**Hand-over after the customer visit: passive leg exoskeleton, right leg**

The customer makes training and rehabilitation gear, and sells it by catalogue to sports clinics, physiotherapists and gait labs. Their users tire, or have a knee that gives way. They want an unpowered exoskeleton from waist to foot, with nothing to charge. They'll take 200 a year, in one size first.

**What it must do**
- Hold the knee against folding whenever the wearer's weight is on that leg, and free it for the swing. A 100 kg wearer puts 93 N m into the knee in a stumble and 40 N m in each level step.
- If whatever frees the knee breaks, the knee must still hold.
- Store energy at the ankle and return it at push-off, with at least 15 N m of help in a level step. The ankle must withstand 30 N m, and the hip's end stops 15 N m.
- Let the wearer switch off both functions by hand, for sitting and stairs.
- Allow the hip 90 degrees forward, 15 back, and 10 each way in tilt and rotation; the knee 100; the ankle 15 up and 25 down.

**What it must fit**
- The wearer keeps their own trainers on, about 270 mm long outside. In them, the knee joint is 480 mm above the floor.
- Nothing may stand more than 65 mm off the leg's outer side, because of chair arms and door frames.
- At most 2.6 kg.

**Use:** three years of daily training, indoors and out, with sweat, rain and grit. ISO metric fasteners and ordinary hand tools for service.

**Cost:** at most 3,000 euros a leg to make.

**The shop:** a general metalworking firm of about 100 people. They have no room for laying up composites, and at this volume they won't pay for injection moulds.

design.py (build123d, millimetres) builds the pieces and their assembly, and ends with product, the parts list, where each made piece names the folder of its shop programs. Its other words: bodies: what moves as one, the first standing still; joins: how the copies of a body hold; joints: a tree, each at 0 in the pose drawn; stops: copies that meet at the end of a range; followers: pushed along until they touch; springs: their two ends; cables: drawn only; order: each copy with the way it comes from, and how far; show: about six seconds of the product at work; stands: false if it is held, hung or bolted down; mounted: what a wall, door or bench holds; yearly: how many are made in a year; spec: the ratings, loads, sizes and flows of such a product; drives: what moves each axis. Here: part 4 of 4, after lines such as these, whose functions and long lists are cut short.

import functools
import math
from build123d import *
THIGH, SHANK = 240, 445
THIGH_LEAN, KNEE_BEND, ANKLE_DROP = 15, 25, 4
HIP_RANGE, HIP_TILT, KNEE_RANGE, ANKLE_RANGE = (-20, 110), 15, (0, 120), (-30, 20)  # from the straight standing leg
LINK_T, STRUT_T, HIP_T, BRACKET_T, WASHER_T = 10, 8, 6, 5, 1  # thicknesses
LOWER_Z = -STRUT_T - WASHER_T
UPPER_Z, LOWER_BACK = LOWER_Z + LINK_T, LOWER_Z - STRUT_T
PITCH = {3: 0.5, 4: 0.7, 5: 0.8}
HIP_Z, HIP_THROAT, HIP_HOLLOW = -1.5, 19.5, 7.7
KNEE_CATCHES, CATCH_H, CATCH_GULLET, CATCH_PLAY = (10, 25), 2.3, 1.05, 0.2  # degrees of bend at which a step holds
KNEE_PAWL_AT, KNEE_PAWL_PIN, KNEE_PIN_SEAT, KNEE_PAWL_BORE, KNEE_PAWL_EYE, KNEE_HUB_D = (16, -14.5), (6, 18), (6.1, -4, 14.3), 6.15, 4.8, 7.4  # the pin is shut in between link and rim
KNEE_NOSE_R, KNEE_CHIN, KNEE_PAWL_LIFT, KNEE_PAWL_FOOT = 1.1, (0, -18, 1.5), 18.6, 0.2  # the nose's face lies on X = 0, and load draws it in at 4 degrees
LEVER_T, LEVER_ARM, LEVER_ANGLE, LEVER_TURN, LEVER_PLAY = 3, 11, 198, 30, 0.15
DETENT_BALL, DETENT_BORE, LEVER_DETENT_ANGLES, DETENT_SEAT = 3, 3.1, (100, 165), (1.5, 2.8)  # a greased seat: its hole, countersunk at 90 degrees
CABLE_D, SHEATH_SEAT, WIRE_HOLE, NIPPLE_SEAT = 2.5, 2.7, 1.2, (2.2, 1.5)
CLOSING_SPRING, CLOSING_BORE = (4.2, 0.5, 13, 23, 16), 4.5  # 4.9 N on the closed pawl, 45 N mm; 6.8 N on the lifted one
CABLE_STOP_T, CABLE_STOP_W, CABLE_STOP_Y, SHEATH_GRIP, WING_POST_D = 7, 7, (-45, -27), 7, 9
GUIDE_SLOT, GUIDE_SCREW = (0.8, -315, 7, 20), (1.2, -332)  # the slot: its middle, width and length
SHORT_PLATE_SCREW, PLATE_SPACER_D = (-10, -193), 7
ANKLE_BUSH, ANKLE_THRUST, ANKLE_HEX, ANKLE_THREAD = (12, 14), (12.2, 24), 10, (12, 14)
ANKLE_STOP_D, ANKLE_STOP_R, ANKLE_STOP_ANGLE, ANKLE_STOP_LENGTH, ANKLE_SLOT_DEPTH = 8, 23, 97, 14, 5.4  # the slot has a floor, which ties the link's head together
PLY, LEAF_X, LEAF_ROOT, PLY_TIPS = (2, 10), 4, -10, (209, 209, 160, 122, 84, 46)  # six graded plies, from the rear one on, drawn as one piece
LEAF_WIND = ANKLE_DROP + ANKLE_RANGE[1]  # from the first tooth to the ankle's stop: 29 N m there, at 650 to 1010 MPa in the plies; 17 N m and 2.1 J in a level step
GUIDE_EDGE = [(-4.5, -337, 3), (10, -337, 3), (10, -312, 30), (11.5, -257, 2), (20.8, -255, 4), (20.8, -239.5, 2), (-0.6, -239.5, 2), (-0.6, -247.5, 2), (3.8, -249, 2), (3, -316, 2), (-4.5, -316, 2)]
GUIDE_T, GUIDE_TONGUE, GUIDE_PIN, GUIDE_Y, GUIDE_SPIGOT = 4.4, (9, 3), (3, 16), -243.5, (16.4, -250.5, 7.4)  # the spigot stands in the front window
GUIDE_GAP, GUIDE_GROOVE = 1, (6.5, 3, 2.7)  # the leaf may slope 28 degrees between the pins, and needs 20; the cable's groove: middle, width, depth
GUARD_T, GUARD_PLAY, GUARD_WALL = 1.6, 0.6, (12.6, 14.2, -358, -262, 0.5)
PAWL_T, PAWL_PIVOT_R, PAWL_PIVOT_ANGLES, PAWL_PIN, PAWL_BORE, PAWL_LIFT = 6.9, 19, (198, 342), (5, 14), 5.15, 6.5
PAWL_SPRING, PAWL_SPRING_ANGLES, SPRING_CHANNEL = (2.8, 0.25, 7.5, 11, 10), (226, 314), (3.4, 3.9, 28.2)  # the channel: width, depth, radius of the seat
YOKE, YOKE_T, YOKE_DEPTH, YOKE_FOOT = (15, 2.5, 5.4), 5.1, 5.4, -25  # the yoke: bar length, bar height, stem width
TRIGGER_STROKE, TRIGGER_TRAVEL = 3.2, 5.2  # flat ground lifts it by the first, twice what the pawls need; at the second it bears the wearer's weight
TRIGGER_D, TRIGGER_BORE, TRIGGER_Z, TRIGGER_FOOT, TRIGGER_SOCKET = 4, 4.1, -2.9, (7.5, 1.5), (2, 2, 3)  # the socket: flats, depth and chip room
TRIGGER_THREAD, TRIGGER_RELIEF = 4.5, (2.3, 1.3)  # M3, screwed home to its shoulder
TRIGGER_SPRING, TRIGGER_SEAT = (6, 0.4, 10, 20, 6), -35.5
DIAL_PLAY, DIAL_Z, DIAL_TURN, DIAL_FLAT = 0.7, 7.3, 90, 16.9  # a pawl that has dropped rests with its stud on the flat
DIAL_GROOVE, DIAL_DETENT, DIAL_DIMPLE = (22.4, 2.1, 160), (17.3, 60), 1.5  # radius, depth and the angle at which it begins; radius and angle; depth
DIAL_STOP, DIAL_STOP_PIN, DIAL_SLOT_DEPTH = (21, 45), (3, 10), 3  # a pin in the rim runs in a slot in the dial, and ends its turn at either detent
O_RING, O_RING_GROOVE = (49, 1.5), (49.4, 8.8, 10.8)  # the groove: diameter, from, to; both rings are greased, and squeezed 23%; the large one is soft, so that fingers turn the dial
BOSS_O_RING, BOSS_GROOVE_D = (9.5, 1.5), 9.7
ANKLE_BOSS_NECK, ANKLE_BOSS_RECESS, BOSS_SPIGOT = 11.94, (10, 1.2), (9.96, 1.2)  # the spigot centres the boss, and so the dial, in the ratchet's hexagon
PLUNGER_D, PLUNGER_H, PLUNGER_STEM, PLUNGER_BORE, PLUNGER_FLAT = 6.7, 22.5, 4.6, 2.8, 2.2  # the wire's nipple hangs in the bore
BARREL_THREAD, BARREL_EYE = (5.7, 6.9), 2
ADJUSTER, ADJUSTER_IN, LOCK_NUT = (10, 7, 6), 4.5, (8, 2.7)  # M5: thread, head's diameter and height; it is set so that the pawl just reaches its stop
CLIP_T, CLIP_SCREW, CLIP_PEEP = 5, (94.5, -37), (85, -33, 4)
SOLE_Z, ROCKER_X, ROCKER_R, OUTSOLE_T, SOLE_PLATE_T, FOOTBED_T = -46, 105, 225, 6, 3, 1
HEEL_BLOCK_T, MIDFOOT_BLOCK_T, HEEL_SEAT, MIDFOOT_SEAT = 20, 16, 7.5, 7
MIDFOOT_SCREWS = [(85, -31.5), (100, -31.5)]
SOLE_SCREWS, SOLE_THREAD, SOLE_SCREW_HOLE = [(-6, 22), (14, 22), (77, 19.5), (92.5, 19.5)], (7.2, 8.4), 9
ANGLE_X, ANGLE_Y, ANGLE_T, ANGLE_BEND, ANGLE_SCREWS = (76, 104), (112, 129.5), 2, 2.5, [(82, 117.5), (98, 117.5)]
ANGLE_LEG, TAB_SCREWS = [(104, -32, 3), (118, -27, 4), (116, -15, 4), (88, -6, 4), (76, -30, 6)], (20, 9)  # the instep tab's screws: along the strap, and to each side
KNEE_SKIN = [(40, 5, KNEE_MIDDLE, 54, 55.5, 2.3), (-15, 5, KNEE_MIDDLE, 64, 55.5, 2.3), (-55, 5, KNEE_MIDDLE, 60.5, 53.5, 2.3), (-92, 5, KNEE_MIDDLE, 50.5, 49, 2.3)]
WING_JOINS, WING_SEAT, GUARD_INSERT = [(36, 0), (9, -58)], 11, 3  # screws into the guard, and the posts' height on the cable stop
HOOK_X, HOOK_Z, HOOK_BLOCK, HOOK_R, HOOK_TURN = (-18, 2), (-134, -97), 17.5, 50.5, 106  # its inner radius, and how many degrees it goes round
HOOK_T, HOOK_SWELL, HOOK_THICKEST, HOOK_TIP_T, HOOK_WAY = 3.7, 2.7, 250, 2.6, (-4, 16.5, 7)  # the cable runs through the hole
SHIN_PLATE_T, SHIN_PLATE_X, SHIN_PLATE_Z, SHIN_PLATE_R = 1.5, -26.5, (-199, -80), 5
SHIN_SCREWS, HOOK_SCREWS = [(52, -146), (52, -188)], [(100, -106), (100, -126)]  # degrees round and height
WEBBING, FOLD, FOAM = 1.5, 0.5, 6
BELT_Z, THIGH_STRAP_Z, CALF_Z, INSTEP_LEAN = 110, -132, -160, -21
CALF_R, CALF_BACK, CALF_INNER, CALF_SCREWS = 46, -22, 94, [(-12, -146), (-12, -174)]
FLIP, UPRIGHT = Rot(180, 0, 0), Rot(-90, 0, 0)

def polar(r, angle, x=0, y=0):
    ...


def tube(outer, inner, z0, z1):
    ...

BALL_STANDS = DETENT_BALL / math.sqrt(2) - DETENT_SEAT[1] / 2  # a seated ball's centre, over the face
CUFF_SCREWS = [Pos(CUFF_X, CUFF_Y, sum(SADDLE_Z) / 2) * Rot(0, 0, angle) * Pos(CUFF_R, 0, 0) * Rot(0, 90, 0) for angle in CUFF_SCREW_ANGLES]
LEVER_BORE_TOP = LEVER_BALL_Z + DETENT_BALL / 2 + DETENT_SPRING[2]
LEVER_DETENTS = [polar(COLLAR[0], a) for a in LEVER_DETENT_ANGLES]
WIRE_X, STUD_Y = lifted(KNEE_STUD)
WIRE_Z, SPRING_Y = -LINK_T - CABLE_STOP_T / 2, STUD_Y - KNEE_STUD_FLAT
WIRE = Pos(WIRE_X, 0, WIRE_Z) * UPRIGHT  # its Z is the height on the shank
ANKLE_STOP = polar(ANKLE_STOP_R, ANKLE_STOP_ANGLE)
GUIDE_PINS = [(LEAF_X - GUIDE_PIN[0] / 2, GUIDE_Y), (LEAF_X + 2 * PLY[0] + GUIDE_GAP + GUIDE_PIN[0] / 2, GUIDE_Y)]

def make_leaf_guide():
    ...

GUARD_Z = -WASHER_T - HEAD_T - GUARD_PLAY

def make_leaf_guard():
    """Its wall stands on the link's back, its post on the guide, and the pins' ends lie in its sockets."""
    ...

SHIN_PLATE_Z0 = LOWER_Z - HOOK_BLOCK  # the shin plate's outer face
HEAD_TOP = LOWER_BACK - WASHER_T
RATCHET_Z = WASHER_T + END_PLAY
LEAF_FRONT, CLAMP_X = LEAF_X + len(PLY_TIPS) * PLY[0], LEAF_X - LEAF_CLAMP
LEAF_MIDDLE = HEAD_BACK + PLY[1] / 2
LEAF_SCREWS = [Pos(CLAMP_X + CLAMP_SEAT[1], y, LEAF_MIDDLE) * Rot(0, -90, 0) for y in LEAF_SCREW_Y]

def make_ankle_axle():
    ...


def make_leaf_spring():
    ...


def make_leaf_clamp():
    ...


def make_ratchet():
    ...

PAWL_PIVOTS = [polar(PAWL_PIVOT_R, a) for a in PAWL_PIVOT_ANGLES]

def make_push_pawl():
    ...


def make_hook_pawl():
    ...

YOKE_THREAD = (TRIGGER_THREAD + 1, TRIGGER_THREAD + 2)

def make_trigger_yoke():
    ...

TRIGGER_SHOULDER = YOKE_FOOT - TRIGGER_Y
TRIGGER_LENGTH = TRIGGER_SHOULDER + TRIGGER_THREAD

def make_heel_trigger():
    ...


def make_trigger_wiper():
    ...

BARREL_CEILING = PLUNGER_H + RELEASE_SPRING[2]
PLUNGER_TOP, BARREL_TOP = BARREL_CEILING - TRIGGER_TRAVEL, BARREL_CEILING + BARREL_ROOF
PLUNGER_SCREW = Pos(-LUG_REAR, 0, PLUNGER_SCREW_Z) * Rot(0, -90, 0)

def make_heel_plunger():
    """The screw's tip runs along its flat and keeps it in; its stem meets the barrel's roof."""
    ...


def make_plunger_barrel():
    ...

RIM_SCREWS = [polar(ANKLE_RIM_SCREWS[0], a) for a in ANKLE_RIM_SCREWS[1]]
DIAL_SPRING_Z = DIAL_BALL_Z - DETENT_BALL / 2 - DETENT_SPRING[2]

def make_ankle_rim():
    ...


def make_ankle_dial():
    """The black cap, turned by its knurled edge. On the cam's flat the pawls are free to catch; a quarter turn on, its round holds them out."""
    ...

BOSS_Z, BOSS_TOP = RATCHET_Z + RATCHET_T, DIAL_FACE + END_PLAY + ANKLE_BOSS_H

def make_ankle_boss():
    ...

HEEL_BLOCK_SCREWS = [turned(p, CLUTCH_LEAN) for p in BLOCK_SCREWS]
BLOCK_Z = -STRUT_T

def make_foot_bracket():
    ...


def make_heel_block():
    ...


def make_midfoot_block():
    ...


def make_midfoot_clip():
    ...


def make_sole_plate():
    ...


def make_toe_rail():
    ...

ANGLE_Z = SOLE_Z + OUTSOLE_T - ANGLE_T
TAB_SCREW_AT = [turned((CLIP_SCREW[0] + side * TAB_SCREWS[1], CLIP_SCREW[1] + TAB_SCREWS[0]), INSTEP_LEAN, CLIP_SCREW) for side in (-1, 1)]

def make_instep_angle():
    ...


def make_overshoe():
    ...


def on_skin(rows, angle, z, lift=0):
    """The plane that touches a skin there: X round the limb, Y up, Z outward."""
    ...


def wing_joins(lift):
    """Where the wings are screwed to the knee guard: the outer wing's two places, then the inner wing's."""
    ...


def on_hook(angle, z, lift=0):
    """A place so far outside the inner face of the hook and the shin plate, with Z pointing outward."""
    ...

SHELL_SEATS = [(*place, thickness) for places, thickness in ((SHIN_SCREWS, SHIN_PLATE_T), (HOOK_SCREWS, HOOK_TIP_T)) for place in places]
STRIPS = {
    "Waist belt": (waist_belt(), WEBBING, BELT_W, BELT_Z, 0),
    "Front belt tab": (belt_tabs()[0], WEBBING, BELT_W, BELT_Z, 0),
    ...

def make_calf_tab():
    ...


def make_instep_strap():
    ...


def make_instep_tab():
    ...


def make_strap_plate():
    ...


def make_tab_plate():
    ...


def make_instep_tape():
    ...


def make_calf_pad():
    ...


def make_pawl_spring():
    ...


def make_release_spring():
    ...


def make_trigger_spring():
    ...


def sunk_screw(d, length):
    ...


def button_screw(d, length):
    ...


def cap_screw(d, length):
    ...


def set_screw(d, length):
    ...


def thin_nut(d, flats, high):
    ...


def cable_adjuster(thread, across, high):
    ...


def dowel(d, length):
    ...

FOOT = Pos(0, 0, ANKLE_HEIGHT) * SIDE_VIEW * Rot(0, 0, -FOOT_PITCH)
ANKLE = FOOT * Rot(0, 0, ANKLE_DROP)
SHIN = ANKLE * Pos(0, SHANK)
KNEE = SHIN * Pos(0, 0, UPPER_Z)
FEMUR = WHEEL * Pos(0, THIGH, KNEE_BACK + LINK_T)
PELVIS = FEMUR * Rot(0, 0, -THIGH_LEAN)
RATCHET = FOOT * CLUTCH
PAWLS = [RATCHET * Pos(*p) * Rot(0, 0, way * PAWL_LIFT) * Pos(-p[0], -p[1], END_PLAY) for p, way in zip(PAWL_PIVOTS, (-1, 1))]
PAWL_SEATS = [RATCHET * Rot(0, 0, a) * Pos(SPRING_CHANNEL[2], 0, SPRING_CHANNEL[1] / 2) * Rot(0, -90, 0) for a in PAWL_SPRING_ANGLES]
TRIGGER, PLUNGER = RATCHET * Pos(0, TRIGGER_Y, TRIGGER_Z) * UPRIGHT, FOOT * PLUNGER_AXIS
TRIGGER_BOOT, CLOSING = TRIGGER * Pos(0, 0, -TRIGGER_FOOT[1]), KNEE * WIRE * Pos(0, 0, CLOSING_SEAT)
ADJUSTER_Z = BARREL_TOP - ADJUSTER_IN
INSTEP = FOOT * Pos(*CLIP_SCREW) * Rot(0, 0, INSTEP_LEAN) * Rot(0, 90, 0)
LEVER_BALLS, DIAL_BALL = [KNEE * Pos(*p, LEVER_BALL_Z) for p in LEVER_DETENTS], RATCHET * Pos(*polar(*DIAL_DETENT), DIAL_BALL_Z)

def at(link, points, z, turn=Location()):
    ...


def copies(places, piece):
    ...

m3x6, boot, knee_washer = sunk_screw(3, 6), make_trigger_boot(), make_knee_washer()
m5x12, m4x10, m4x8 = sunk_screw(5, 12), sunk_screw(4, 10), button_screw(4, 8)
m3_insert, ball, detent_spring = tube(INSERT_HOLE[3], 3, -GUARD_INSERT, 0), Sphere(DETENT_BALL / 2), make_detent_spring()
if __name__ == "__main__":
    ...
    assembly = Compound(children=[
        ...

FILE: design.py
        *copies(at(SHIN, CALF_SCREWS, SHIN_PLATE_Z0 - SHIN_PLATE_T, FLIP), button_screw(3, 6)),  # Strap screw
        SHIN * Pos(CALF_SCREWS[0][0], CALF_Z, SHIN_PLATE_Z0 + WEBBING) * Rot(0, 0, 90) * make_strap_plate(),  # Strap plate-1
        SHIN * UPRIGHT * make_calf_tab(),  # Calf tab-1
        SHIN * UPRIGHT * make_calf_pad(),  # Calf pad-1
        SHIN * Pos(0, 0, LOWER_BACK) * make_leaf_guide(),  # Leaf guide-1
        *copies(at(SHIN, GUIDE_PINS, LOWER_BACK - GUIDE_PIN[1]), dowel(*GUIDE_PIN)),  # Guide pin
        *copies(at(SHIN, [GUIDE_SCREW], LOWER_Z), button_screw(3, 12)),  # Guide screw
        SHIN * Pos(0, 0, LOWER_BACK) * make_leaf_guard(),  # Leaf guard-1
        SHIN * Pos(*GUIDE_SPIGOT[:2], LOWER_BACK + GUARD_Z - GUARD_T) * FLIP * sunk_screw(3, 16),  # Leaf guard screw-1

        ANKLE * tube(*ANKLE_BUSH[::-1], LOWER_BACK, LOWER_Z),  # Shank bush-1
        *copies([ANKLE * Pos(0, 0, z) for z in (HEAD_TOP, LOWER_Z, 0)], tube(*ANKLE_THRUST[::-1], 0, WASHER_T)),  # Ankle thrust washer
        ANKLE * make_ankle_axle(),  # Ankle axle-1
        ANKLE * make_leaf_spring(),  # Leaf spring-1
        ANKLE * Pos(CLAMP_X, 0, LEAF_MIDDLE) * Rot(0, 90, 0) * make_leaf_clamp(),  # Leaf clamp-1
        *copies([ANKLE * place * Pos(0, 0, 8) for place in LEAF_SCREWS], set_screw(5, 8)),  # Leaf screw
        RATCHET * Pos(0, 0, RATCHET_Z) * make_ratchet(),  # Ratchet-1
        RATCHET * make_ankle_boss(),  # Ankle boss-1
        RATCHET * Pos(0, 0, sum(O_RING_GROOVE[1:]) / 2) * Torus(sum(BOSS_O_RING) / 2, BOSS_O_RING[1] / 2),  # Boss seal-1
        RATCHET * Pos(0, 0, BOSS_TOP - ANKLE_BOSS_RECESS[1]) * button_screw(5, 16),  # Boss screw-1

        FOOT * make_foot_bracket(),  # Foot bracket-1
        RATCHET * tube(*ANKLE_BUSH[::-1], -STRUT_T, 0),  # Foot bush-1
        FOOT * Pos(*ANKLE_STOP, -ANKLE_STOP_LENGTH) * dowel(ANKLE_STOP_D, ANKLE_STOP_LENGTH),  # Ankle stop pin-1
        *copies(at(RATCHET, PAWL_PIVOTS, -STRUT_T), dowel(*PAWL_PIN)),  # Pawl pin
        PAWLS[0] * make_push_pawl(),  # Push pawl-1
        PAWLS[1] * make_hook_pawl(),  # Hook pawl-1
        *copies(PAWL_SEATS, make_pawl_spring()),  # Pawl spring
        RATCHET * Pos(0, 0, -YOKE_DEPTH / 2) * make_trigger_yoke(),  # Trigger yoke-1
        TRIGGER * make_heel_trigger(),  # Heel trigger-1
        TRIGGER * make_trigger_spring(),  # Trigger spring-1
        TRIGGER_BOOT * make_trigger_wiper(),  # Trigger wiper-1
        *copies([TRIGGER_BOOT, PLUNGER], boot),  # Trigger boot
        PLUNGER * make_plunger_barrel(),  # Plunger barrel-1
        PLUNGER * Rot(0, 0, 90) * make_heel_plunger(),  # Heel plunger-1
        PLUNGER * Pos(0, 0, PLUNGER_H) * make_release_spring(),  # Release spring-1
        PLUNGER * PLUNGER_SCREW * button_screw(3, 6),  # Plunger screw-1
        PLUNGER * Pos(0, 0, ADJUSTER_Z) * cable_adjuster(*ADJUSTER),  # Cable adjuster-1
        PLUNGER * Pos(0, 0, BARREL_TOP) * thin_nut(5, *LOCK_NUT),  # Adjuster nut-1
        RATCHET * make_ankle_rim(),  # Ankle rim-1
        RATCHET * Pos(*polar(*DIAL_STOP)) * dowel(*DIAL_STOP_PIN),  # Dial stop pin-1
        *copies(at(RATCHET, RIM_SCREWS, -STRUT_T, FLIP), sunk_screw(3, 12)),  # Ankle rim screw
        DIAL_BALL * ball,  # Detent ball-3
        RATCHET * Pos(*polar(*DIAL_DETENT), DIAL_SPRING_Z) * detent_spring,  # Detent spring-3
        RATCHET * make_ankle_dial(),  # Ankle dial-1
        RATCHET * Pos(0, 0, sum(O_RING_GROOVE[1:]) / 2) * Torus(sum(O_RING) / 2, O_RING[1] / 2),  # Dial seal-1
        FOOT * Pos(0, 0, BLOCK_Z) * make_heel_block(),  # Heel block-1
        *copies(at(FOOT, HEEL_BLOCK_SCREWS, BLOCK_Z - HEEL_SEAT, FLIP), cap_screw(3, 20)),  # Heel screw
        FOOT * Pos(0, 0, BLOCK_Z) * make_midfoot_block(),  # Midfoot block-1
        *copies(at(FOOT, MIDFOOT_SCREWS, BLOCK_Z - MIDFOOT_SEAT, FLIP), cap_screw(3, 12)),  # Midfoot screw
        FOOT * UPRIGHT * make_sole_plate(),  # Sole plate-1
        FOOT * UPRIGHT * make_toe_rail(),  # Toe rail-1
        FOOT * UPRIGHT * make_overshoe(),  # Overshoe-1
        *copies(at(FOOT * UPRIGHT, SOLE_SCREWS, SOLE_Z + OUTSOLE_T, FLIP), m4x8),  # Sole screw
        INSTEP * make_instep_strap(),  # Instep strap-1
        INSTEP * make_instep_tab(),  # Instep tab-1
        INSTEP * make_instep_tape(),  # Instep tape-1
        FOOT * UPRIGHT * make_instep_angle(),  # Instep angle-1
        *copies(at(FOOT * UPRIGHT, ANGLE_SCREWS, ANGLE_Z, FLIP), button_screw(3, 5)),  # Angle screw
        *copies(at(FOOT, TAB_SCREW_AT, -ANGLE_Y[1] - ANGLE_T - WEBBING, FLIP), button_screw(3, 6)),  # Tab screw
        FOOT * Pos(*CLIP_SCREW) * Rot(0, 0, INSTEP_LEAN) * Pos(0, TAB_SCREWS[0], -ANGLE_Y[1]) * make_tab_plate(),  # Tab plate-1
        FOOT * make_midfoot_clip(),  # Midfoot clip-1
        FOOT * Pos(*CLIP_SCREW, CLIP_T) * button_screw(5, 10),  # Clip screw-1
    ])


# ======== The product

TITANIUM, ALUMINIUM, STAINLESS, HARD_STAINLESS = "titanium grade 2", "aluminium 6061-T6", "stainless steel 303", "stainless steel 420"
MADE = [
    (TITANIUM, "titanium", ["Knee lever"]),
    ("aluminium 7075-T6", "#a39fa2 anodised", ["Hip bracket", "Thigh link", "Upper shank link", "Lower shank link", "Foot bracket", "Midfoot clip"]),
    ("aluminium 7075-T6", "aluminium", ["Knee rim", "Sole plate", "Anchor plate", "Knee washer"]),
    ("aluminium 7075-T6", "#858083 anodised", ["Shin plate", "Shin hook", "Thigh rod", "Leaf guide"]),
    ("aluminium 7075-T6", "#141414 anodised", ["Cuff saddle"]),
    (ALUMINIUM, "aluminium", ["Hip rim", "Ankle rim", "Plate spacer", "Corset sleeve"]),
    (ALUMINIUM, "#141414 anodised", ["Hip cap", "Hip boss", "Knee cap", "Cable stop", "Ankle dial", "Heel block", "Midfoot block", "Plunger barrel"]),
    ("aluminium 5052-H32", "#141414 anodised", ["Instep angle"]),
    (STAINLESS, "stainless steel", ["Hip pin", "Hip spacer", "Dogleg sleeve", "Ankle boss", "Heel plunger"]),
    (HARD_STAINLESS, "stainless steel", ["Hip stop", "Knee axle", "Knee pawl", "Ankle axle", "Ratchet", "Push pawl", "Hook pawl", "Trigger yoke", "Heel trigger"]),
    ("stainless steel 304", "stainless steel", ["Detent spring", "Pawl spring", "Trigger spring", "Release spring", "Closing spring", "Leaf clamp", "Strap plate", "Tab plate"]),
    ("acetal (POM)", "black plastic", ["Trigger wiper"]),
    ("PA12", "#0c0c0c gloss paint", ["Pelvic shell", "Thigh cuff", "Thigh inlay", "Knee guard", "Outer knee wing", "Inner knee wing", "Shin shell", "Belt buckle"]),
    ("PA12", "#a39fa2 gloss paint", ["Leaf guard", "Toe rail"]),
    ("ABS", "black plastic", ["Corset"]),
    ("silicone", "black rubber", ["Overshoe"]),
    ("rubber NR", "black rubber", ["Trigger boot"]),
    ("fabric", "black fabric", [name for name in STRIPS if STRIPS[name][1] < FOAM]),
    ("foam", "black foam", [name for name in STRIPS if STRIPS[name][1] == FOAM] + ["Condyle pad"]),
]
STANDARD = {
    "ISO10642 M3x6": ["Guard screw"], "ISO10642 M3x12": ["Ankle rim screw"], "ISO10642 M3x16": ["Knee rim screw", "Leaf guard screw"], "ISO10642 M3x25": ["Wing screw"],
    "ISO10642 M4x8": ["Hip cap screw"], "ISO10642 M4x10": ["Hip stop screw"], "ISO10642 M4x12": ["Shell screw"], "ISO10642 M5x12": ["Axle screw"],
    "ISO7380 M3x5": ["Shin screw", "Angle screw"], "ISO7380 M3x6": ["Cuff screw", "Hook screw", "Plunger screw", "Strap screw", "Tab screw"], "ISO7380 M3x12": ["Guide screw"], "ISO7380 M3x16": ["Short plate screw"],
    "ISO7380 M4x8": ["Sole screw"], "ISO7380 M4x10": ["Bracket screw"], "ISO7380 M4x25": ["Plate screw"], "ISO7380 M5x10": ["Clip screw"], "ISO7380 M5x16": ["Boss screw"],
    "ISO4762 M3x10": ["Hip rim screw"], "ISO4762 M3x12": ["Midfoot screw"], "ISO4762 M3x20": ["Heel screw"], "ISO4762 M4x16": ["Dogleg screw"], "ISO4762 M5x16": ["Saddle screw"], "ISO4026 M5x8": ["Leaf screw"],
    "ISO4035 M5": ["Adjuster nut"], "ISO7089 M4": ["Plate washer"], "INSERT M3x3": ["Guard insert"], "INSERT M4x6": ["Shell insert"],
    "BALL 3": ["Detent ball"], "ORING 9.5x1.5": ["Boss seal"],
}
UNITS = [
    ("spherical plain bearing GE10 FW, PTFE lined, 10 x 22 x 12", "steel", "steel", ["Hip bearing ball", "Hip bearing ring"]),
    ("hardened stainless dowel pin ISO 8734, 3 m6 x 10", HARD_STAINLESS, "stainless steel", ["Dial stop pin"]),
    ("hardened stainless dowel pin ISO 8734, 3 m6 x 16", HARD_STAINLESS, "stainless steel", ["Guide pin"]),
    ("hardened stainless dowel pin ISO 8734, 5 m6 x 14", HARD_STAINLESS, "stainless steel", ["Pawl pin"]),
    ("hardened stainless dowel pin ISO 8734, 6 m6 x 16", HARD_STAINLESS, "stainless steel", ["Fold stop pin"]),
    ("hardened stainless dowel pin ISO 8734, 6 m6 x 18", HARD_STAINLESS, "stainless steel", ["Knee pawl pin"]),
    ("hardened stainless dowel pin ISO 8734, 8 m6 x 14", HARD_STAINLESS, "stainless steel", ["Ankle stop pin"]),
    ("hardened stainless dowel pin ISO 8734, 8 m6 x 20", HARD_STAINLESS, "stainless steel", ["Knee stop pin"]),
    ("dry polymer plain bush 16 x 18 x 10", "acetal (POM)", "dark grey plastic", ["Knee bush"]),
    ("dry polymer plain bush 12 x 14 x 8", "acetal (POM)", "dark grey plastic", ["Shank bush", "Foot bush"]),
    ("dry polymer thrust washer 16 x 30 x 1, graded in steps of 0.05", "acetal (POM)", "dark grey plastic", ["Knee thrust washer"]),
    ("dry polymer thrust washer 12 x 24 x 1, graded in steps of 0.05", "acetal (POM)", "dark grey plastic", ["Ankle thrust washer"]),
    ("O-ring 49 x 1.5, NBR 50 Shore A", "rubber NBR", "black rubber", ["Dial seal"]),
    ("polyurethane round cord 5, cut to 6", "rubber", "black rubber", ["Knee bumper"]),
    ("Bowden cable adjuster M5 x 10", ALUMINIUM, "#141414 anodised", ["Cable adjuster"]),
    ("pultruded carbon fibre spring strip 10 x 2, six lengths of 56 to 219", "carbon fibre", "black plastic", ["Leaf spring"]),
]
PIECES = {name: {"folder": name.lower().replace(" ", "_"), "material": material, "finish": finish} for material, finish, names in MADE for name in names}
PIECES |= {name: {"bought": size} for size, names in STANDARD.items() for name in names}
for name in ("Boss screw", "Clip screw", "Guide screw", "Dogleg screw", "Sole screw", "Angle screw", "Leaf screw", "Strap screw", "Tab screw"):
    PIECES[name] |= {"material": "stainless steel 304", "finish": "stainless steel"}

PIECES |= {name: {"bought": sold_as, "material": material, "finish": finish} for sold_as, material, finish, names in UNITS for name in names}
PIECES["Leaf spring"]["grams"] = 27.6
PIECES["Heel trigger"]["threads"] = [{"male": True, "d": 3, "pitch": PITCH[3], "from": [0, 0, TRIGGER_LENGTH], "to": [0, 0, TRIGGER_SHOULDER + TRIGGER_RELIEF[1]]}]
PIECES["Trigger yoke"]["threads"] = [{"male": False, "d": 3, "pitch": PITCH[3], "from": [0, YOKE_FOOT, TRIGGER_Z + YOKE_DEPTH / 2], "to": [0, YOKE_FOOT + YOKE_THREAD[0], TRIGGER_Z + YOKE_DEPTH / 2]}]
PIECES["Plunger barrel"]["threads"] = [{"male": False, "d": 5, "pitch": PITCH[5], "from": [0, 0, BARREL_TOP], "to": [0, 0, BARREL_TOP - BARREL_THREAD[0]]}]
PIECES["Cable adjuster"]["threads"] = [{"male": True, "d": 5, "pitch": PITCH[5], "from": [0, 0, 0], "to": [0, 0, ADJUSTER[0]]}]

OUT, IN = [0, -1, 0], [0, 1, 0]


def spot(place, *point):
    return [round(v, 3) for v in (place * Pos(*point)).position]


def toward(place, *direction):
    return [round(v, 5) for v in (place * Pos(*direction)).position - place.position]


def each(name, *numbers):
    return [f"{name}-{n}" for n in numbers or (1,)]


def one(*names):
    return [f"{name}-1" for name in names]


def put(names, side=None, travel=40):
    names = [name if name[0] == "@" or name[-1].isdigit() else f"{name}-1" for name in ([names] if isinstance(names, str) else names)]
    return {"put": names, "from": side, "travel": travel} if side else {"put": names}


def led(name, *moves):
    return put(name) | {"path": list(moves)}


def threaded(name):
    return {"put": one(name), "in_place": "threaded"}


def group(name, *steps):
    return {"group": name, "steps": list(steps)}


def joined(how, *pairs):
    return [[*(name if name[-1].isdigit() else f"{name}-1" for name in pair), how] for pair in pairs]


UP_CLUTCH, UP_FOOT, SHELL_FRONT = toward(RATCHET, 0, 1, 0), toward(FOOT, 0, 1, 0), toward(SHIN, 1, 0, 0)
UP_PLUNGER = toward(PLUNGER, 0, 0, 1)
DOWN_CLUTCH, DOWN_FOOT, SHELL_BACK, DOWN_PLUNGER = ([-v for v in way] for way in (UP_CLUTCH, UP_FOOT, SHELL_FRONT, UP_PLUNGER))
GUARD_SEATS = [SHIN * UPRIGHT * place for place in wing_joins(0) + [on_hook(*seat) for seat in SHELL_SEATS]]
WING_WAY, SHELL_WAY = (sum(angle for angle, _ in places) / len(places) for places in (WING_JOINS, SHIN_SCREWS + HOOK_SCREWS))
GUARD_IN = [toward(seat, 0, 0, -1) for seat in GUARD_SEATS]

ORDER = [
    put("Corset"), put("Anchor plate", IN), put(each("Corset sleeve", 1, 2, 3, 4), OUT),
    group("hip bracket", put("Hip bracket"), put("Hip stop", OUT), put("Hip stop screw", IN)),
    put("@hip bracket", OUT), put(each("Bracket screw", 1, 2, 3, 4), OUT),
    group("pelvic shell", put("Pelvic shell"), put(each("Shell insert", 1, 2, 3), IN)),
    put("@pelvic shell", OUT, 80), put(each("Shell screw", 1, 2, 3), IN),

    group("shank", put("Lower shank link"), put(each("Dogleg sleeve", 1, 2) + one("Shank bush"), OUT), put("Upper shank link", OUT), put(each("Dogleg screw", 1, 2), OUT),
          put(["Knee bush", "Knee stop pin", "Fold stop pin"], OUT),
          group("leaf guide", put("Leaf guide"), put(each("Guide pin", 1, 2), IN)), put("@leaf guide", IN), put("Guide screw", OUT)),
    group("foot", put("Foot bracket"), put(["Foot bush", "Ankle stop pin", *each("Pawl pin", 1, 2)], OUT), put("Trigger yoke", OUT),
          group("trigger", put("Heel trigger"), put("Trigger spring", UP_CLUTCH), put("Trigger wiper", UP_CLUTCH)), put("@trigger", DOWN_CLUTCH),
          group("ankle rim", put("Ankle rim"), put("Dial stop pin", IN)), put("@ankle rim", OUT), put(each("Ankle rim screw", 1, 2), IN),
          *[led(f"Pawl spring-{k + 1}", toward(seat, 0, 0, 5), [0, -20, 0]) for k, seat in enumerate(PAWL_SEATS)], put(["Push pawl", "Hook pawl"], OUT),
          put("Midfoot block", IN), put(each("Midfoot screw", 1, 2), IN)),
    group("lower leg", put("@shank"),
          group("ankle axle", put("Ankle axle"), put("Ankle thrust washer-1", OUT)), put("@ankle axle", IN), put("Ankle thrust washer-2", OUT), put("@foot", OUT),
          put("Ankle thrust washer-3", OUT), put("Ratchet", OUT), put("Detent spring-3", OUT), put("Detent ball-3", OUT),
          group("dial", put("Ankle dial"), put("Dial seal", IN)), put("@dial", OUT),
          group("boss", put("Ankle boss"), put("Boss seal", IN)), put("@boss", OUT), put("Boss screw", OUT),
          put("Leaf spring", IN), put("Leaf clamp", IN), put(each("Leaf screw", 1, 2), toward(ANKLE, -1, 0, 0), 20), put("Leaf guard", IN), put("Leaf guard screw", IN),
          group("heel block", put("Heel block"), put("Plunger barrel", DOWN_PLUNGER, 50), group("plunger", put("Heel plunger"), put("Release spring", UP_PLUNGER)), put("@plunger", DOWN_PLUNGER, 50),
                put("Plunger screw", toward(PLUNGER, -1, 0, 0), 15), group("adjuster", put("Cable adjuster"), put("Adjuster nut", DOWN_PLUNGER)), put("@adjuster", UP_PLUNGER)),
          put("@heel block", IN), put(each("Heel screw", 1, 2), IN)),
    # The knee is built in its rim, which lies face down, so that every spring and ball drops into its bore
    group("leg", put("Knee rim"), put("Knee pawl pin", IN), put("Knee pawl", IN), put(each("Detent spring", 1, 2), IN), put(each("Detent ball", 1, 2), IN),
          put("Knee axle", IN), put("Knee lever", IN), put("Knee thrust washer-1", IN), put("@lower leg", IN, 60), put(each("Knee rim screw", 1, 2, 3, 4), IN), put("Knee thrust washer-2", IN),
          group("thigh", put("Thigh link"), put(["Knee bumper", "Thigh inlay", "Thigh rod"], OUT), put(["Hip bearing ring", "Hip bearing ball"], OUT),
                group("cuff", put("Thigh cuff"), led("Cuff saddle", [0, 21, 0], toward(FEMUR, 4, 0, 0), toward(FEMUR, 0, 60, 0)),
                      *[put(f"Cuff screw-{k + 1}", toward(FEMUR * UPRIGHT * place, 0, 0, 1), 20) for k, place in enumerate(CUFF_SCREWS)]),
                put("@cuff", IN, 60), put(each("Saddle screw", 1, 2), IN)),
          put("@thigh", IN, 60), put("Knee washer-1", IN), put("Axle screw-2", IN), put("Knee cap", OUT),
          # The silicone is pressed round the plate and the rail in its mould
          group("overshoe", put("Sole plate"), put("Toe rail", UP_FOOT), {"put": one("Overshoe"), "in_place": "poured"}),
          put("@overshoe", DOWN_CLUTCH, 140), put(each("Sole screw", 1, 2, 3, 4), DOWN_FOOT), put("Trigger boot-1", DOWN_CLUTCH),
          group("instep tab", put("Instep angle"), put("Instep tab", IN), put("Tab plate", OUT), put(each("Tab screw", 1, 2), IN), put("Instep tape", toward(INSTEP, 1, 1, 0))),
          put("@instep tab", IN, 80), put(each("Angle screw", 1, 2), DOWN_FOOT), put("Instep strap", toward(INSTEP, 0, 1, 0), 100), put("Midfoot clip", OUT), put("Clip screw", OUT),
          group("shin guard", put("Shin hook"), put("Shin plate", SHELL_BACK, 80),
                group("shin shell", put("Shin shell"), *[put(f"Guard insert-{k + 1}", GUARD_IN[k], 15) for k in (4, 5, 6, 7)]),
                put("@shin shell", toward(SHIN * UPRIGHT * on_hook(SHELL_WAY, 0), 0, 0, 1), 100),
                *[put(name, way, 20) for name, way in zip(each("Shin screw", 1, 2) + each("Hook screw", 1, 2), GUARD_IN[4:])], threaded("Calf strap"), put("Strap plate", OUT), put(each("Strap screw", 1, 2), IN, 20)),
          put("Plate spacer", IN), put("@shin guard", IN, 80), put(each("Plate washer", 1, 2, 3), IN, 20), put(each("Plate screw", 1, 2, 3) + one("Short plate screw"), IN, 30),
          # The cable is led in here, from the plunger's open foot up to the pawl's stud, where its second nipple is swaged on
          group("cable stop", put("Cable stop"), put("Closing spring", toward(SHIN, 0, 1, 0), 20)), put("@cable stop", IN), put("Trigger boot-2", DOWN_PLUNGER),
          group("outer wing", put("Outer knee wing"), *[put(f"Guard insert-{k + 1}", GUARD_IN[k], 15) for k in (0, 1)]),
          group("inner wing", put("Inner knee wing"), *[put(f"Guard insert-{k + 1}", GUARD_IN[k], 15) for k in (2, 3)]),
          put("@outer wing", IN, 60), put(each("Wing screw", 1, 2), IN, 30), put("Knee guard", toward(SHIN * UPRIGHT * Location(on_skin(KNEE_SKIN, WING_WAY, -30)), 0, 0, -1), 60), *[put(f"Guard screw-{k + 1}", GUARD_IN[k], 15) for k in (0, 1)],
          put("@inner wing", toward(SHIN * UPRIGHT * Location(on_skin(KNEE_SKIN, 180 - WING_WAY, -30)), 0, 0, 1), 60), *[put(f"Guard screw-{k + 1}", GUARD_IN[k], 15) for k in (2, 3)],
          put("Hip pin", OUT), put("Hip spacer", IN)),
    put("@leg", OUT, 250), put("Knee washer-2", IN), put("Axle screw-1", IN), put("Hip rim", OUT), put(each("Hip rim screw", 1, 2, 3), OUT), put("Hip cap", OUT), put("Hip boss", OUT), put("Hip cap screw", OUT),

    put(each("Belt buckle", 1, 2), [0, 0, 1], 120), threaded("Front belt tab"), threaded("Rear belt tab"), threaded("Waist belt"), threaded("Thigh strap"),
    put("Waist tape", [0, 0, 1], 60), put("Thigh tape", toward(FEMUR, 0, 1, 0), 60), put("Calf tape", toward(SHIN, 0, -1, 0), 60),
    put(["Hip pad", "Lumbar pad", "Far hip pad", "Belly pad"], [0, 0, 1], 120), put(["Thigh liner", "Thigh pad"], toward(FEMUR, 0, 1, 0), 100),
    put(["Knee pad", *each("Condyle pad", 1, 2)], SHELL_BACK, 90), put("Shin pad", SHELL_BACK, 40), put("Calf pad", toward(SHIN, 0, -1, 0), 80), put("Calf tab", SHELL_BACK),
]

BODIES = {
    "pelvis": one("Corset"),
    "thigh": one("Thigh link", "Hip bearing ring", "Hip rim", "Hip cap", "Hip boss", "Hip cap screw", "Thigh inlay", "Thigh rod", "Cuff saddle", "Thigh cuff", "Thigh strap", "Thigh tape", "Thigh liner",
                 "Thigh pad", "Knee axle", "Knee bumper", "Knee washer") + each("Axle screw", 2) + each("Hip rim screw", 1, 2, 3) + each("Saddle screw", 1, 2) + each("Cuff screw", 1, 2),
    "shank": one("Upper shank link", "Knee bush", "Knee stop pin", "Fold stop pin", "Knee pawl pin", "Knee rim", "Knee cap", "Cable stop", "Closing spring", "Lower shank link", "Outer knee wing", "Knee guard",
                 "Inner knee wing", "Knee pad", "Shin hook", "Shin plate", "Plate spacer", "Short plate screw", "Shin shell", "Shin pad", "Calf strap", "Calf tape", "Calf tab", "Calf pad", "Strap plate", "Leaf guide", "Guide screw",
                 "Leaf guard", "Leaf guard screw", "Shank bush") + each("Guard insert", *range(1, 9)) + each("Guard screw", 1, 2, 3, 4) + each("Knee rim screw", 1, 2, 3, 4) + each("Plate washer", 1, 2, 3) + each("Plate screw", 1, 2, 3)
    + [copy for name in ("Knee thrust washer", "Detent spring", "Dogleg sleeve", "Dogleg screw", "Wing screw", "Condyle pad", "Shin screw", "Hook screw", "Strap screw", "Guide pin", "Ankle thrust washer") for copy in each(name, 1, 2)],
    "knee pawl": one("Knee pawl"),
    "knee lever": one("Knee lever"),
    "front ball": each("Detent ball", 1),
    "rear ball": each("Detent ball", 2),
    "ankle axle": one("Ankle axle", "Leaf spring", "Leaf clamp", "Ratchet", "Ankle boss", "Boss seal", "Boss screw") + each("Leaf screw", 1, 2),
    "foot": one("Foot bracket", "Foot bush", "Ankle stop pin", "Trigger spring", "Trigger wiper", "Ankle rim", "Dial stop pin", "Heel block", "Midfoot block", "Sole plate", "Toe rail", "Overshoe", "Instep strap", "Instep tab", "Instep tape",
                "Instep angle", "Tab plate", "Midfoot clip", "Clip screw", "Plunger barrel", "Plunger screw", "Release spring", "Cable adjuster", "Adjuster nut") + each("Ankle thrust washer", 3) + each("Detent spring", 3)
    + each("Sole screw", 1, 2, 3, 4) + [copy for name in ("Pawl pin", "Pawl spring", "Trigger boot", "Ankle rim screw", "Heel screw", "Midfoot screw", "Angle screw", "Tab screw") for copy in each(name, 1, 2)],
    "plunger": one("Heel plunger"),
    "trigger": one("Heel trigger", "Trigger yoke"),
    "push pawl": one("Push pawl"),
    "hook pawl": one("Hook pawl"),
    "ankle dial": one("Ankle dial", "Dial seal"),
    "dial ball": each("Detent ball", 3),
}

JOINS = [
    *joined("press", *[(name, "Upper shank link") for name in ("Knee bush", "Knee stop pin", "Fold stop pin")], ("Knee bumper", "Thigh link"),
            ("Shank bush", "Lower shank link"), ("Foot bush", "Foot bracket"), ("Ankle stop pin", "Foot bracket"), ("Dial stop pin", "Ankle rim"),
            *[(pin, "Leaf guide") for pin in each("Guide pin", 1, 2)], *[(pin, "Foot bracket") for pin in each("Pawl pin", 1, 2)]),
    # The inserts are knurled and melted into the nylon
    *joined("press", *[(insert, "Pelvic shell") for insert in each("Shell insert", 1, 2, 3)],
            *zip(each("Guard insert", *range(1, 9)), 2 * ["Outer knee wing"] + 2 * ["Inner knee wing"] + 4 * ["Shin shell"])),
    *joined("glue", ("Thigh inlay", "Thigh link"), ("Thigh rod", "Thigh link"), ("Knee cap", "Knee rim")),
    # The pads sit on self-adhesive hook and loop, and peel off for washing and to bare the screws
    *joined("glue", ("Hip pad", "Anchor plate"), ("Lumbar pad", "Corset"), ("Far hip pad", "Corset"), ("Belly pad", "Waist belt"), ("Thigh liner", "Cuff saddle"), ("Thigh pad", "Thigh strap"),
            ("Knee pad", "Knee guard"), ("Condyle pad-1", "Outer knee wing"), ("Condyle pad-2", "Inner knee wing"), ("Shin pad", "Shin hook"), ("Calf pad", "Calf strap")),
    # One half of each hook and loop tape is sewn to either layer of its strap
    *joined("sew", ("Waist belt", "Corset"), ("Calf tab", "Calf strap"), ("Waist tape", "Waist belt"), ("Thigh tape", "Thigh strap"), ("Calf tape", "Calf strap"),
            ("Instep tape", "Instep tab"), ("Instep tape", "Instep strap")),
    # Tabs, buckles and the belt's rear end are sewn in: the webbing goes round the bar and is stitched to itself; the laps are drawn apart
    *joined("sew", ("Front belt tab", "Pelvic shell"), ("Rear belt tab", "Pelvic shell"), ("Front belt tab", "Belt buckle-1"), ("Rear belt tab", "Belt buckle-2"), ("Waist belt", "Belt buckle-2")),
    *joined("tie", ("Thigh strap", "Thigh cuff")),  # drawn tight round the cuff, and closed by its tape
    *joined("overmould", ("Overshoe", "Sole plate"), ("Overshoe", "Toe rail")),
    *joined("snap", ("Trigger boot-1", "Trigger wiper"), ("Trigger boot-2", "Plunger barrel")),
]

LEVER_BALL_NAMES = ("front ball", "rear ball")
BALL_LIFT = round(DETENT_BALL / 2 - BALL_STANDS, 2)
STANCE, PLUNGER_STROKE = {"knee": KNEE_CATCHES[0] - KNEE_BEND}, 4.4
HEEL_DOWN = {"heel plunger": PLUNGER_STROKE, "knee pawl": KNEE_PAWL_LIFT, "heel trigger": TRIGGER_STROKE}
JOINTS = [
    {"name": "hip", "type": "ball", "on": "pelvis", "moves": "thigh", "at": spot(PELVIS, 0, 0, HIP_Z), "axis": OUT, "holds_by": "load",
     "range": {"tilt": [-HIP_TILT, HIP_TILT], "lean": [-HIP_TILT, HIP_TILT], "turn": [angle - THIGH_LEAN for angle in HIP_RANGE]}, "lifted": True},
    {"name": "knee", "type": "hinge", "on": "thigh", "moves": "shank", "at": spot(KNEE, 0, 0, 0), "axis": IN, "range": [angle - KNEE_BEND for angle in KNEE_RANGE], "holds_by": "load", "lifted": True},
    {"name": "knee pawl", "type": "hinge", "on": "shank", "moves": "knee pawl", "at": spot(KNEE, *KNEE_PAWL_AT, 0), "axis": IN, "range": [0, KNEE_PAWL_LIFT], "after": STANCE},
    {"name": "knee lever", "type": "hinge", "on": "shank", "moves": "knee lever", "at": spot(KNEE, 0, 0, 0), "axis": OUT, "range": [0, LEVER_TURN], "holds_by": one("Detent ball", "Knee lever")},
    *[{"name": name, "type": "slide", "on": "shank", "moves": name, "at": spot(place, 0, 0, 0), "axis": OUT, "range": [0, BALL_LIFT]} for name, place in zip(LEVER_BALL_NAMES, LEVER_BALLS)],
    {"name": "ankle", "type": "hinge", "on": "shank", "moves": "foot", "at": spot(ANKLE, 0, 0, 0), "axis": OUT, "range": [angle + ANKLE_DROP for angle in ANKLE_RANGE], "holds_by": "load", "lifted": True},
    {"name": "leaf", "type": "hinge", "on": "shank", "moves": "ankle axle", "at": spot(ANKLE, 0, 0, 0), "axis": OUT, "range": [0, LEAF_WIND], "holds_by": "load"},
    {"name": "heel plunger", "type": "slide", "on": "foot", "moves": "plunger", "at": spot(PLUNGER, 0, 0, 0), "axis": UP_PLUNGER, "range": [0, TRIGGER_TRAVEL]},
    {"name": "heel trigger", "type": "slide", "on": "foot", "moves": "trigger", "at": spot(TRIGGER, 0, 0, 0), "axis": UP_CLUTCH, "range": [0, TRIGGER_TRAVEL]},
    {"name": "push pawl", "type": "hinge", "on": "foot", "moves": "push pawl", "at": spot(RATCHET, *PAWL_PIVOTS[0], 0), "axis": OUT, "range": [0, PAWL_LIFT]},
    {"name": "hook pawl", "type": "hinge", "on": "foot", "moves": "hook pawl", "at": spot(RATCHET, *PAWL_PIVOTS[1], 0), "axis": IN, "range": [0, PAWL_LIFT]},
    {"name": "ankle dial", "type": "hinge", "on": "foot", "moves": "ankle dial", "at": spot(ANKLE, 0, 0, 0), "axis": OUT, "range": [0, DIAL_TURN], "holds_by": ["Detent ball-3", "Ankle dial-1"]},
    {"name": "dial ball", "type": "slide", "on": "foot", "moves": "dial ball", "at": spot(DIAL_BALL, 0, 0, 0), "axis": IN, "range": [0, BALL_LIFT]},
]

UP_SHIN, GROOVE_Z = toward(SHIN, 0, 1, 0), LOWER_BACK - GUIDE_GROOVE[2] / 2
CABLE_WAY = [(-8, 30 - SHANK, GROOVE_Z - 0.5), (GUIDE_GROOVE[0], GUIDE_EDGE[0][1] - 8, GROOVE_Z), (GUIDE_GROOVE[0], GUIDE_Y + 6, GROOVE_Z), (-2, SHORT_PLATE_SCREW[1], GROOVE_Z - 0.5),
             *[(HOOK_WAY[0], z, -HOOK_WAY[1]) for z in HOOK_Z], *[(WIRE_X, CABLE_STOP_Y[0] + up, UPPER_Z + WIRE_Z) for up in (0, SHEATH_GRIP)]]

product = {
    "name": "Leg exoskeleton",
    "yearly": 200,
    "pieces": PIECES,
    "bodies": BODIES,
    "joins": JOINS,
    "joints": JOINTS,
    "stops": [
        *[{"joint": "hip.turn", "at": angle - THIGH_LEAN, "between": one("Thigh link", "Hip stop")} for angle in HIP_RANGE],
        {"joint": "knee", "at": KNEE_RANGE[0] - KNEE_BEND, "between": one("Knee bumper", "Knee stop pin")},
        {"joint": "knee", "at": KNEE_RANGE[1] - KNEE_BEND, "between": one("Thigh link", "Fold stop pin")},
        *[{"joint": "ankle", "at": angle + ANKLE_DROP, "between": one("Lower shank link", "Ankle stop pin")} for angle in ANKLE_RANGE],
        *[{"joint": "knee lever", "at": angle, "between": one("Knee lever", "Knee rim")} for angle in (0, LEVER_TURN)],
        *[{"joint": "ankle dial", "at": angle, "between": one("Ankle dial", "Dial stop pin")} for angle in (0, DIAL_TURN)],
        {"joint": "knee pawl", "at": 0, "between": one("Knee pawl", "Upper shank link")},
        {"joint": "knee pawl", "at": KNEE_PAWL_LIFT, "between": one("Knee pawl", "Knee axle")},
        {"joint": "heel plunger", "at": 0, "between": one("Heel plunger", "Plunger screw")},
        {"joint": "heel plunger", "at": TRIGGER_TRAVEL, "between": one("Heel plunger", "Plunger barrel")},
        *[{"joint": "heel trigger", "at": rise, "between": one("Trigger yoke", "Foot bracket")} for rise in (0, TRIGGER_TRAVEL)],
    ],
    "followers": [
        *[{"joint": name, "between": [f"Detent ball-{k + 1}", "Knee lever-1"], "toward": -1} for k, name in enumerate(LEVER_BALL_NAMES)],
        {"joint": "dial ball", "between": ["Detent ball-3", "Ankle dial-1"], "toward": -1},
        *[{"joint": name.lower(), "between": one(name, "Trigger yoke", "Ratchet", "Ankle dial"), "toward": 1} for name in ("Push pawl", "Hook pawl")],
    ],
    "springs": [
        {"copy": "Release spring-1", "from": ["foot", spot(PLUNGER, 0, 0, BARREL_CEILING)], "to": ["plunger", spot(PLUNGER, 0, 0, PLUNGER_H)]},
        {"copy": "Closing spring-1", "from": ["shank", spot(CLOSING, 0, 0, 0)], "to": ["knee pawl", spot(CLOSING, 0, 0, CLOSING_SPRING[2])]},
        {"copy": "Leaf spring-1", "from": ["ankle axle", spot(ANKLE, LEAF_X + PLY[0], 0, LEAF_MIDDLE)], "to": ["shank", spot(SHIN, LEAF_X + PLY[0], GUIDE_Y, LEAF_MIDDLE)]},
        *[{"copy": f"Detent spring-{k + 1}", "from": ["shank", spot(KNEE, *LEVER_DETENTS[k], LEVER_BORE_TOP)], "to": [name, spot(LEVER_BALLS[k], 0, 0, DETENT_BALL / 2)]} for k, name in enumerate(LEVER_BALL_NAMES)],
        {"copy": "Detent spring-3", "from": ["foot", spot(RATCHET, *polar(*DIAL_DETENT), DIAL_SPRING_Z)], "to": ["dial ball", spot(DIAL_BALL, 0, 0, -DETENT_BALL / 2)]},
        {"copy": "Trigger spring-1", "from": ["foot", spot(TRIGGER, 0, 0, TRIGGER_SPRING[2])], "to": ["trigger", spot(TRIGGER, 0, 0, 0)]},
        *[{"copy": f"Pawl spring-{k + 1}", "from": ["foot", spot(PAWL_SEATS[k], 0, 0, 0)], "to": [body, spot(PAWL_SEATS[k], 0, 0, PAWL_SPRING[2])]} for k, body in enumerate(("push pawl", "hook pawl"))],
    ],
    # A stainless wire of 0.8 in a PTFE-lined sheath with ferrules; the sheath is cut 7 longer than drawn, and bows behind the lower link as the ankle moves
    "cables": [
        {"d": CABLE_D, "finish": "#6e6a6d gloss paint", "through": [
            ["foot", spot(PLUNGER, 0, 0, ADJUSTER_Z + ADJUSTER[0] + 1), UP_PLUNGER], ["foot", spot(PLUNGER, 0, 0, ADJUSTER_Z + ADJUSTER[0] + ADJUSTER[2]), UP_PLUNGER],
            *[["shank", spot(SHIN, *point), UP_SHIN] for point in CABLE_WAY]]},
        {"d": 0.8, "finish": "stainless steel", "through": [["shank", spot(KNEE * WIRE, 0, 0, CABLE_STOP_Y[0] + SHEATH_GRIP), UP_SHIN], ["knee pawl", spot(KNEE * WIRE, 0, 0, STUD_Y + 0.5), UP_SHIN]]},
    ],
    "order": ORDER,
    "show": [
        {"move": {"hip.turn": 14, "ankle": 0} | STANCE, "seconds": 0.7},
        {"move": HEEL_DOWN, "seconds": 0.2},
        {"move": {"hip.turn": -24, "ankle": 18, "leaf": 18}, "seconds": 1.1},
        {"move": {"heel plunger": 0, "knee pawl": 0}, "seconds": 0.1},
        {"move": {"hip.turn": -30, "knee": 10, "ankle": 0, "leaf": 0}, "seconds": 0.4},
        {"move": {"heel trigger": 0}, "seconds": 0.2},
        {"move": {"hip.turn": -15, "knee": 40, "ankle": -15}, "seconds": 0.5},
        {"move": {"knee lever": LEVER_TURN}, "seconds": 0.3},
        {"move": {"hip.turn": 60, "knee": 65, "ankle": 8, "hip.tilt": 6, "hip.lean": 6}, "seconds": 1.3},
        {"move": {"hip.turn": 0, "knee": 0, "ankle": 0, "hip.tilt": 0, "hip.lean": 0}, "seconds": 1},
        {"move": {"knee lever": 0, "ankle dial": DIAL_TURN}, "seconds": 0.5},
    ],
    "drives": [],  # the wearer moves every axis
    "stands": False,
    "mounted": one("Corset"),  # belted round the wearer's waist
    "spec": {
        "grams": 2050,
        "loads": [{"joint": "knee", "newton_metres": 93}, {"joint": "ankle", "newton_metres": 30}, {"joint": "hip.turn", "newton_metres": 15}],
    },
}
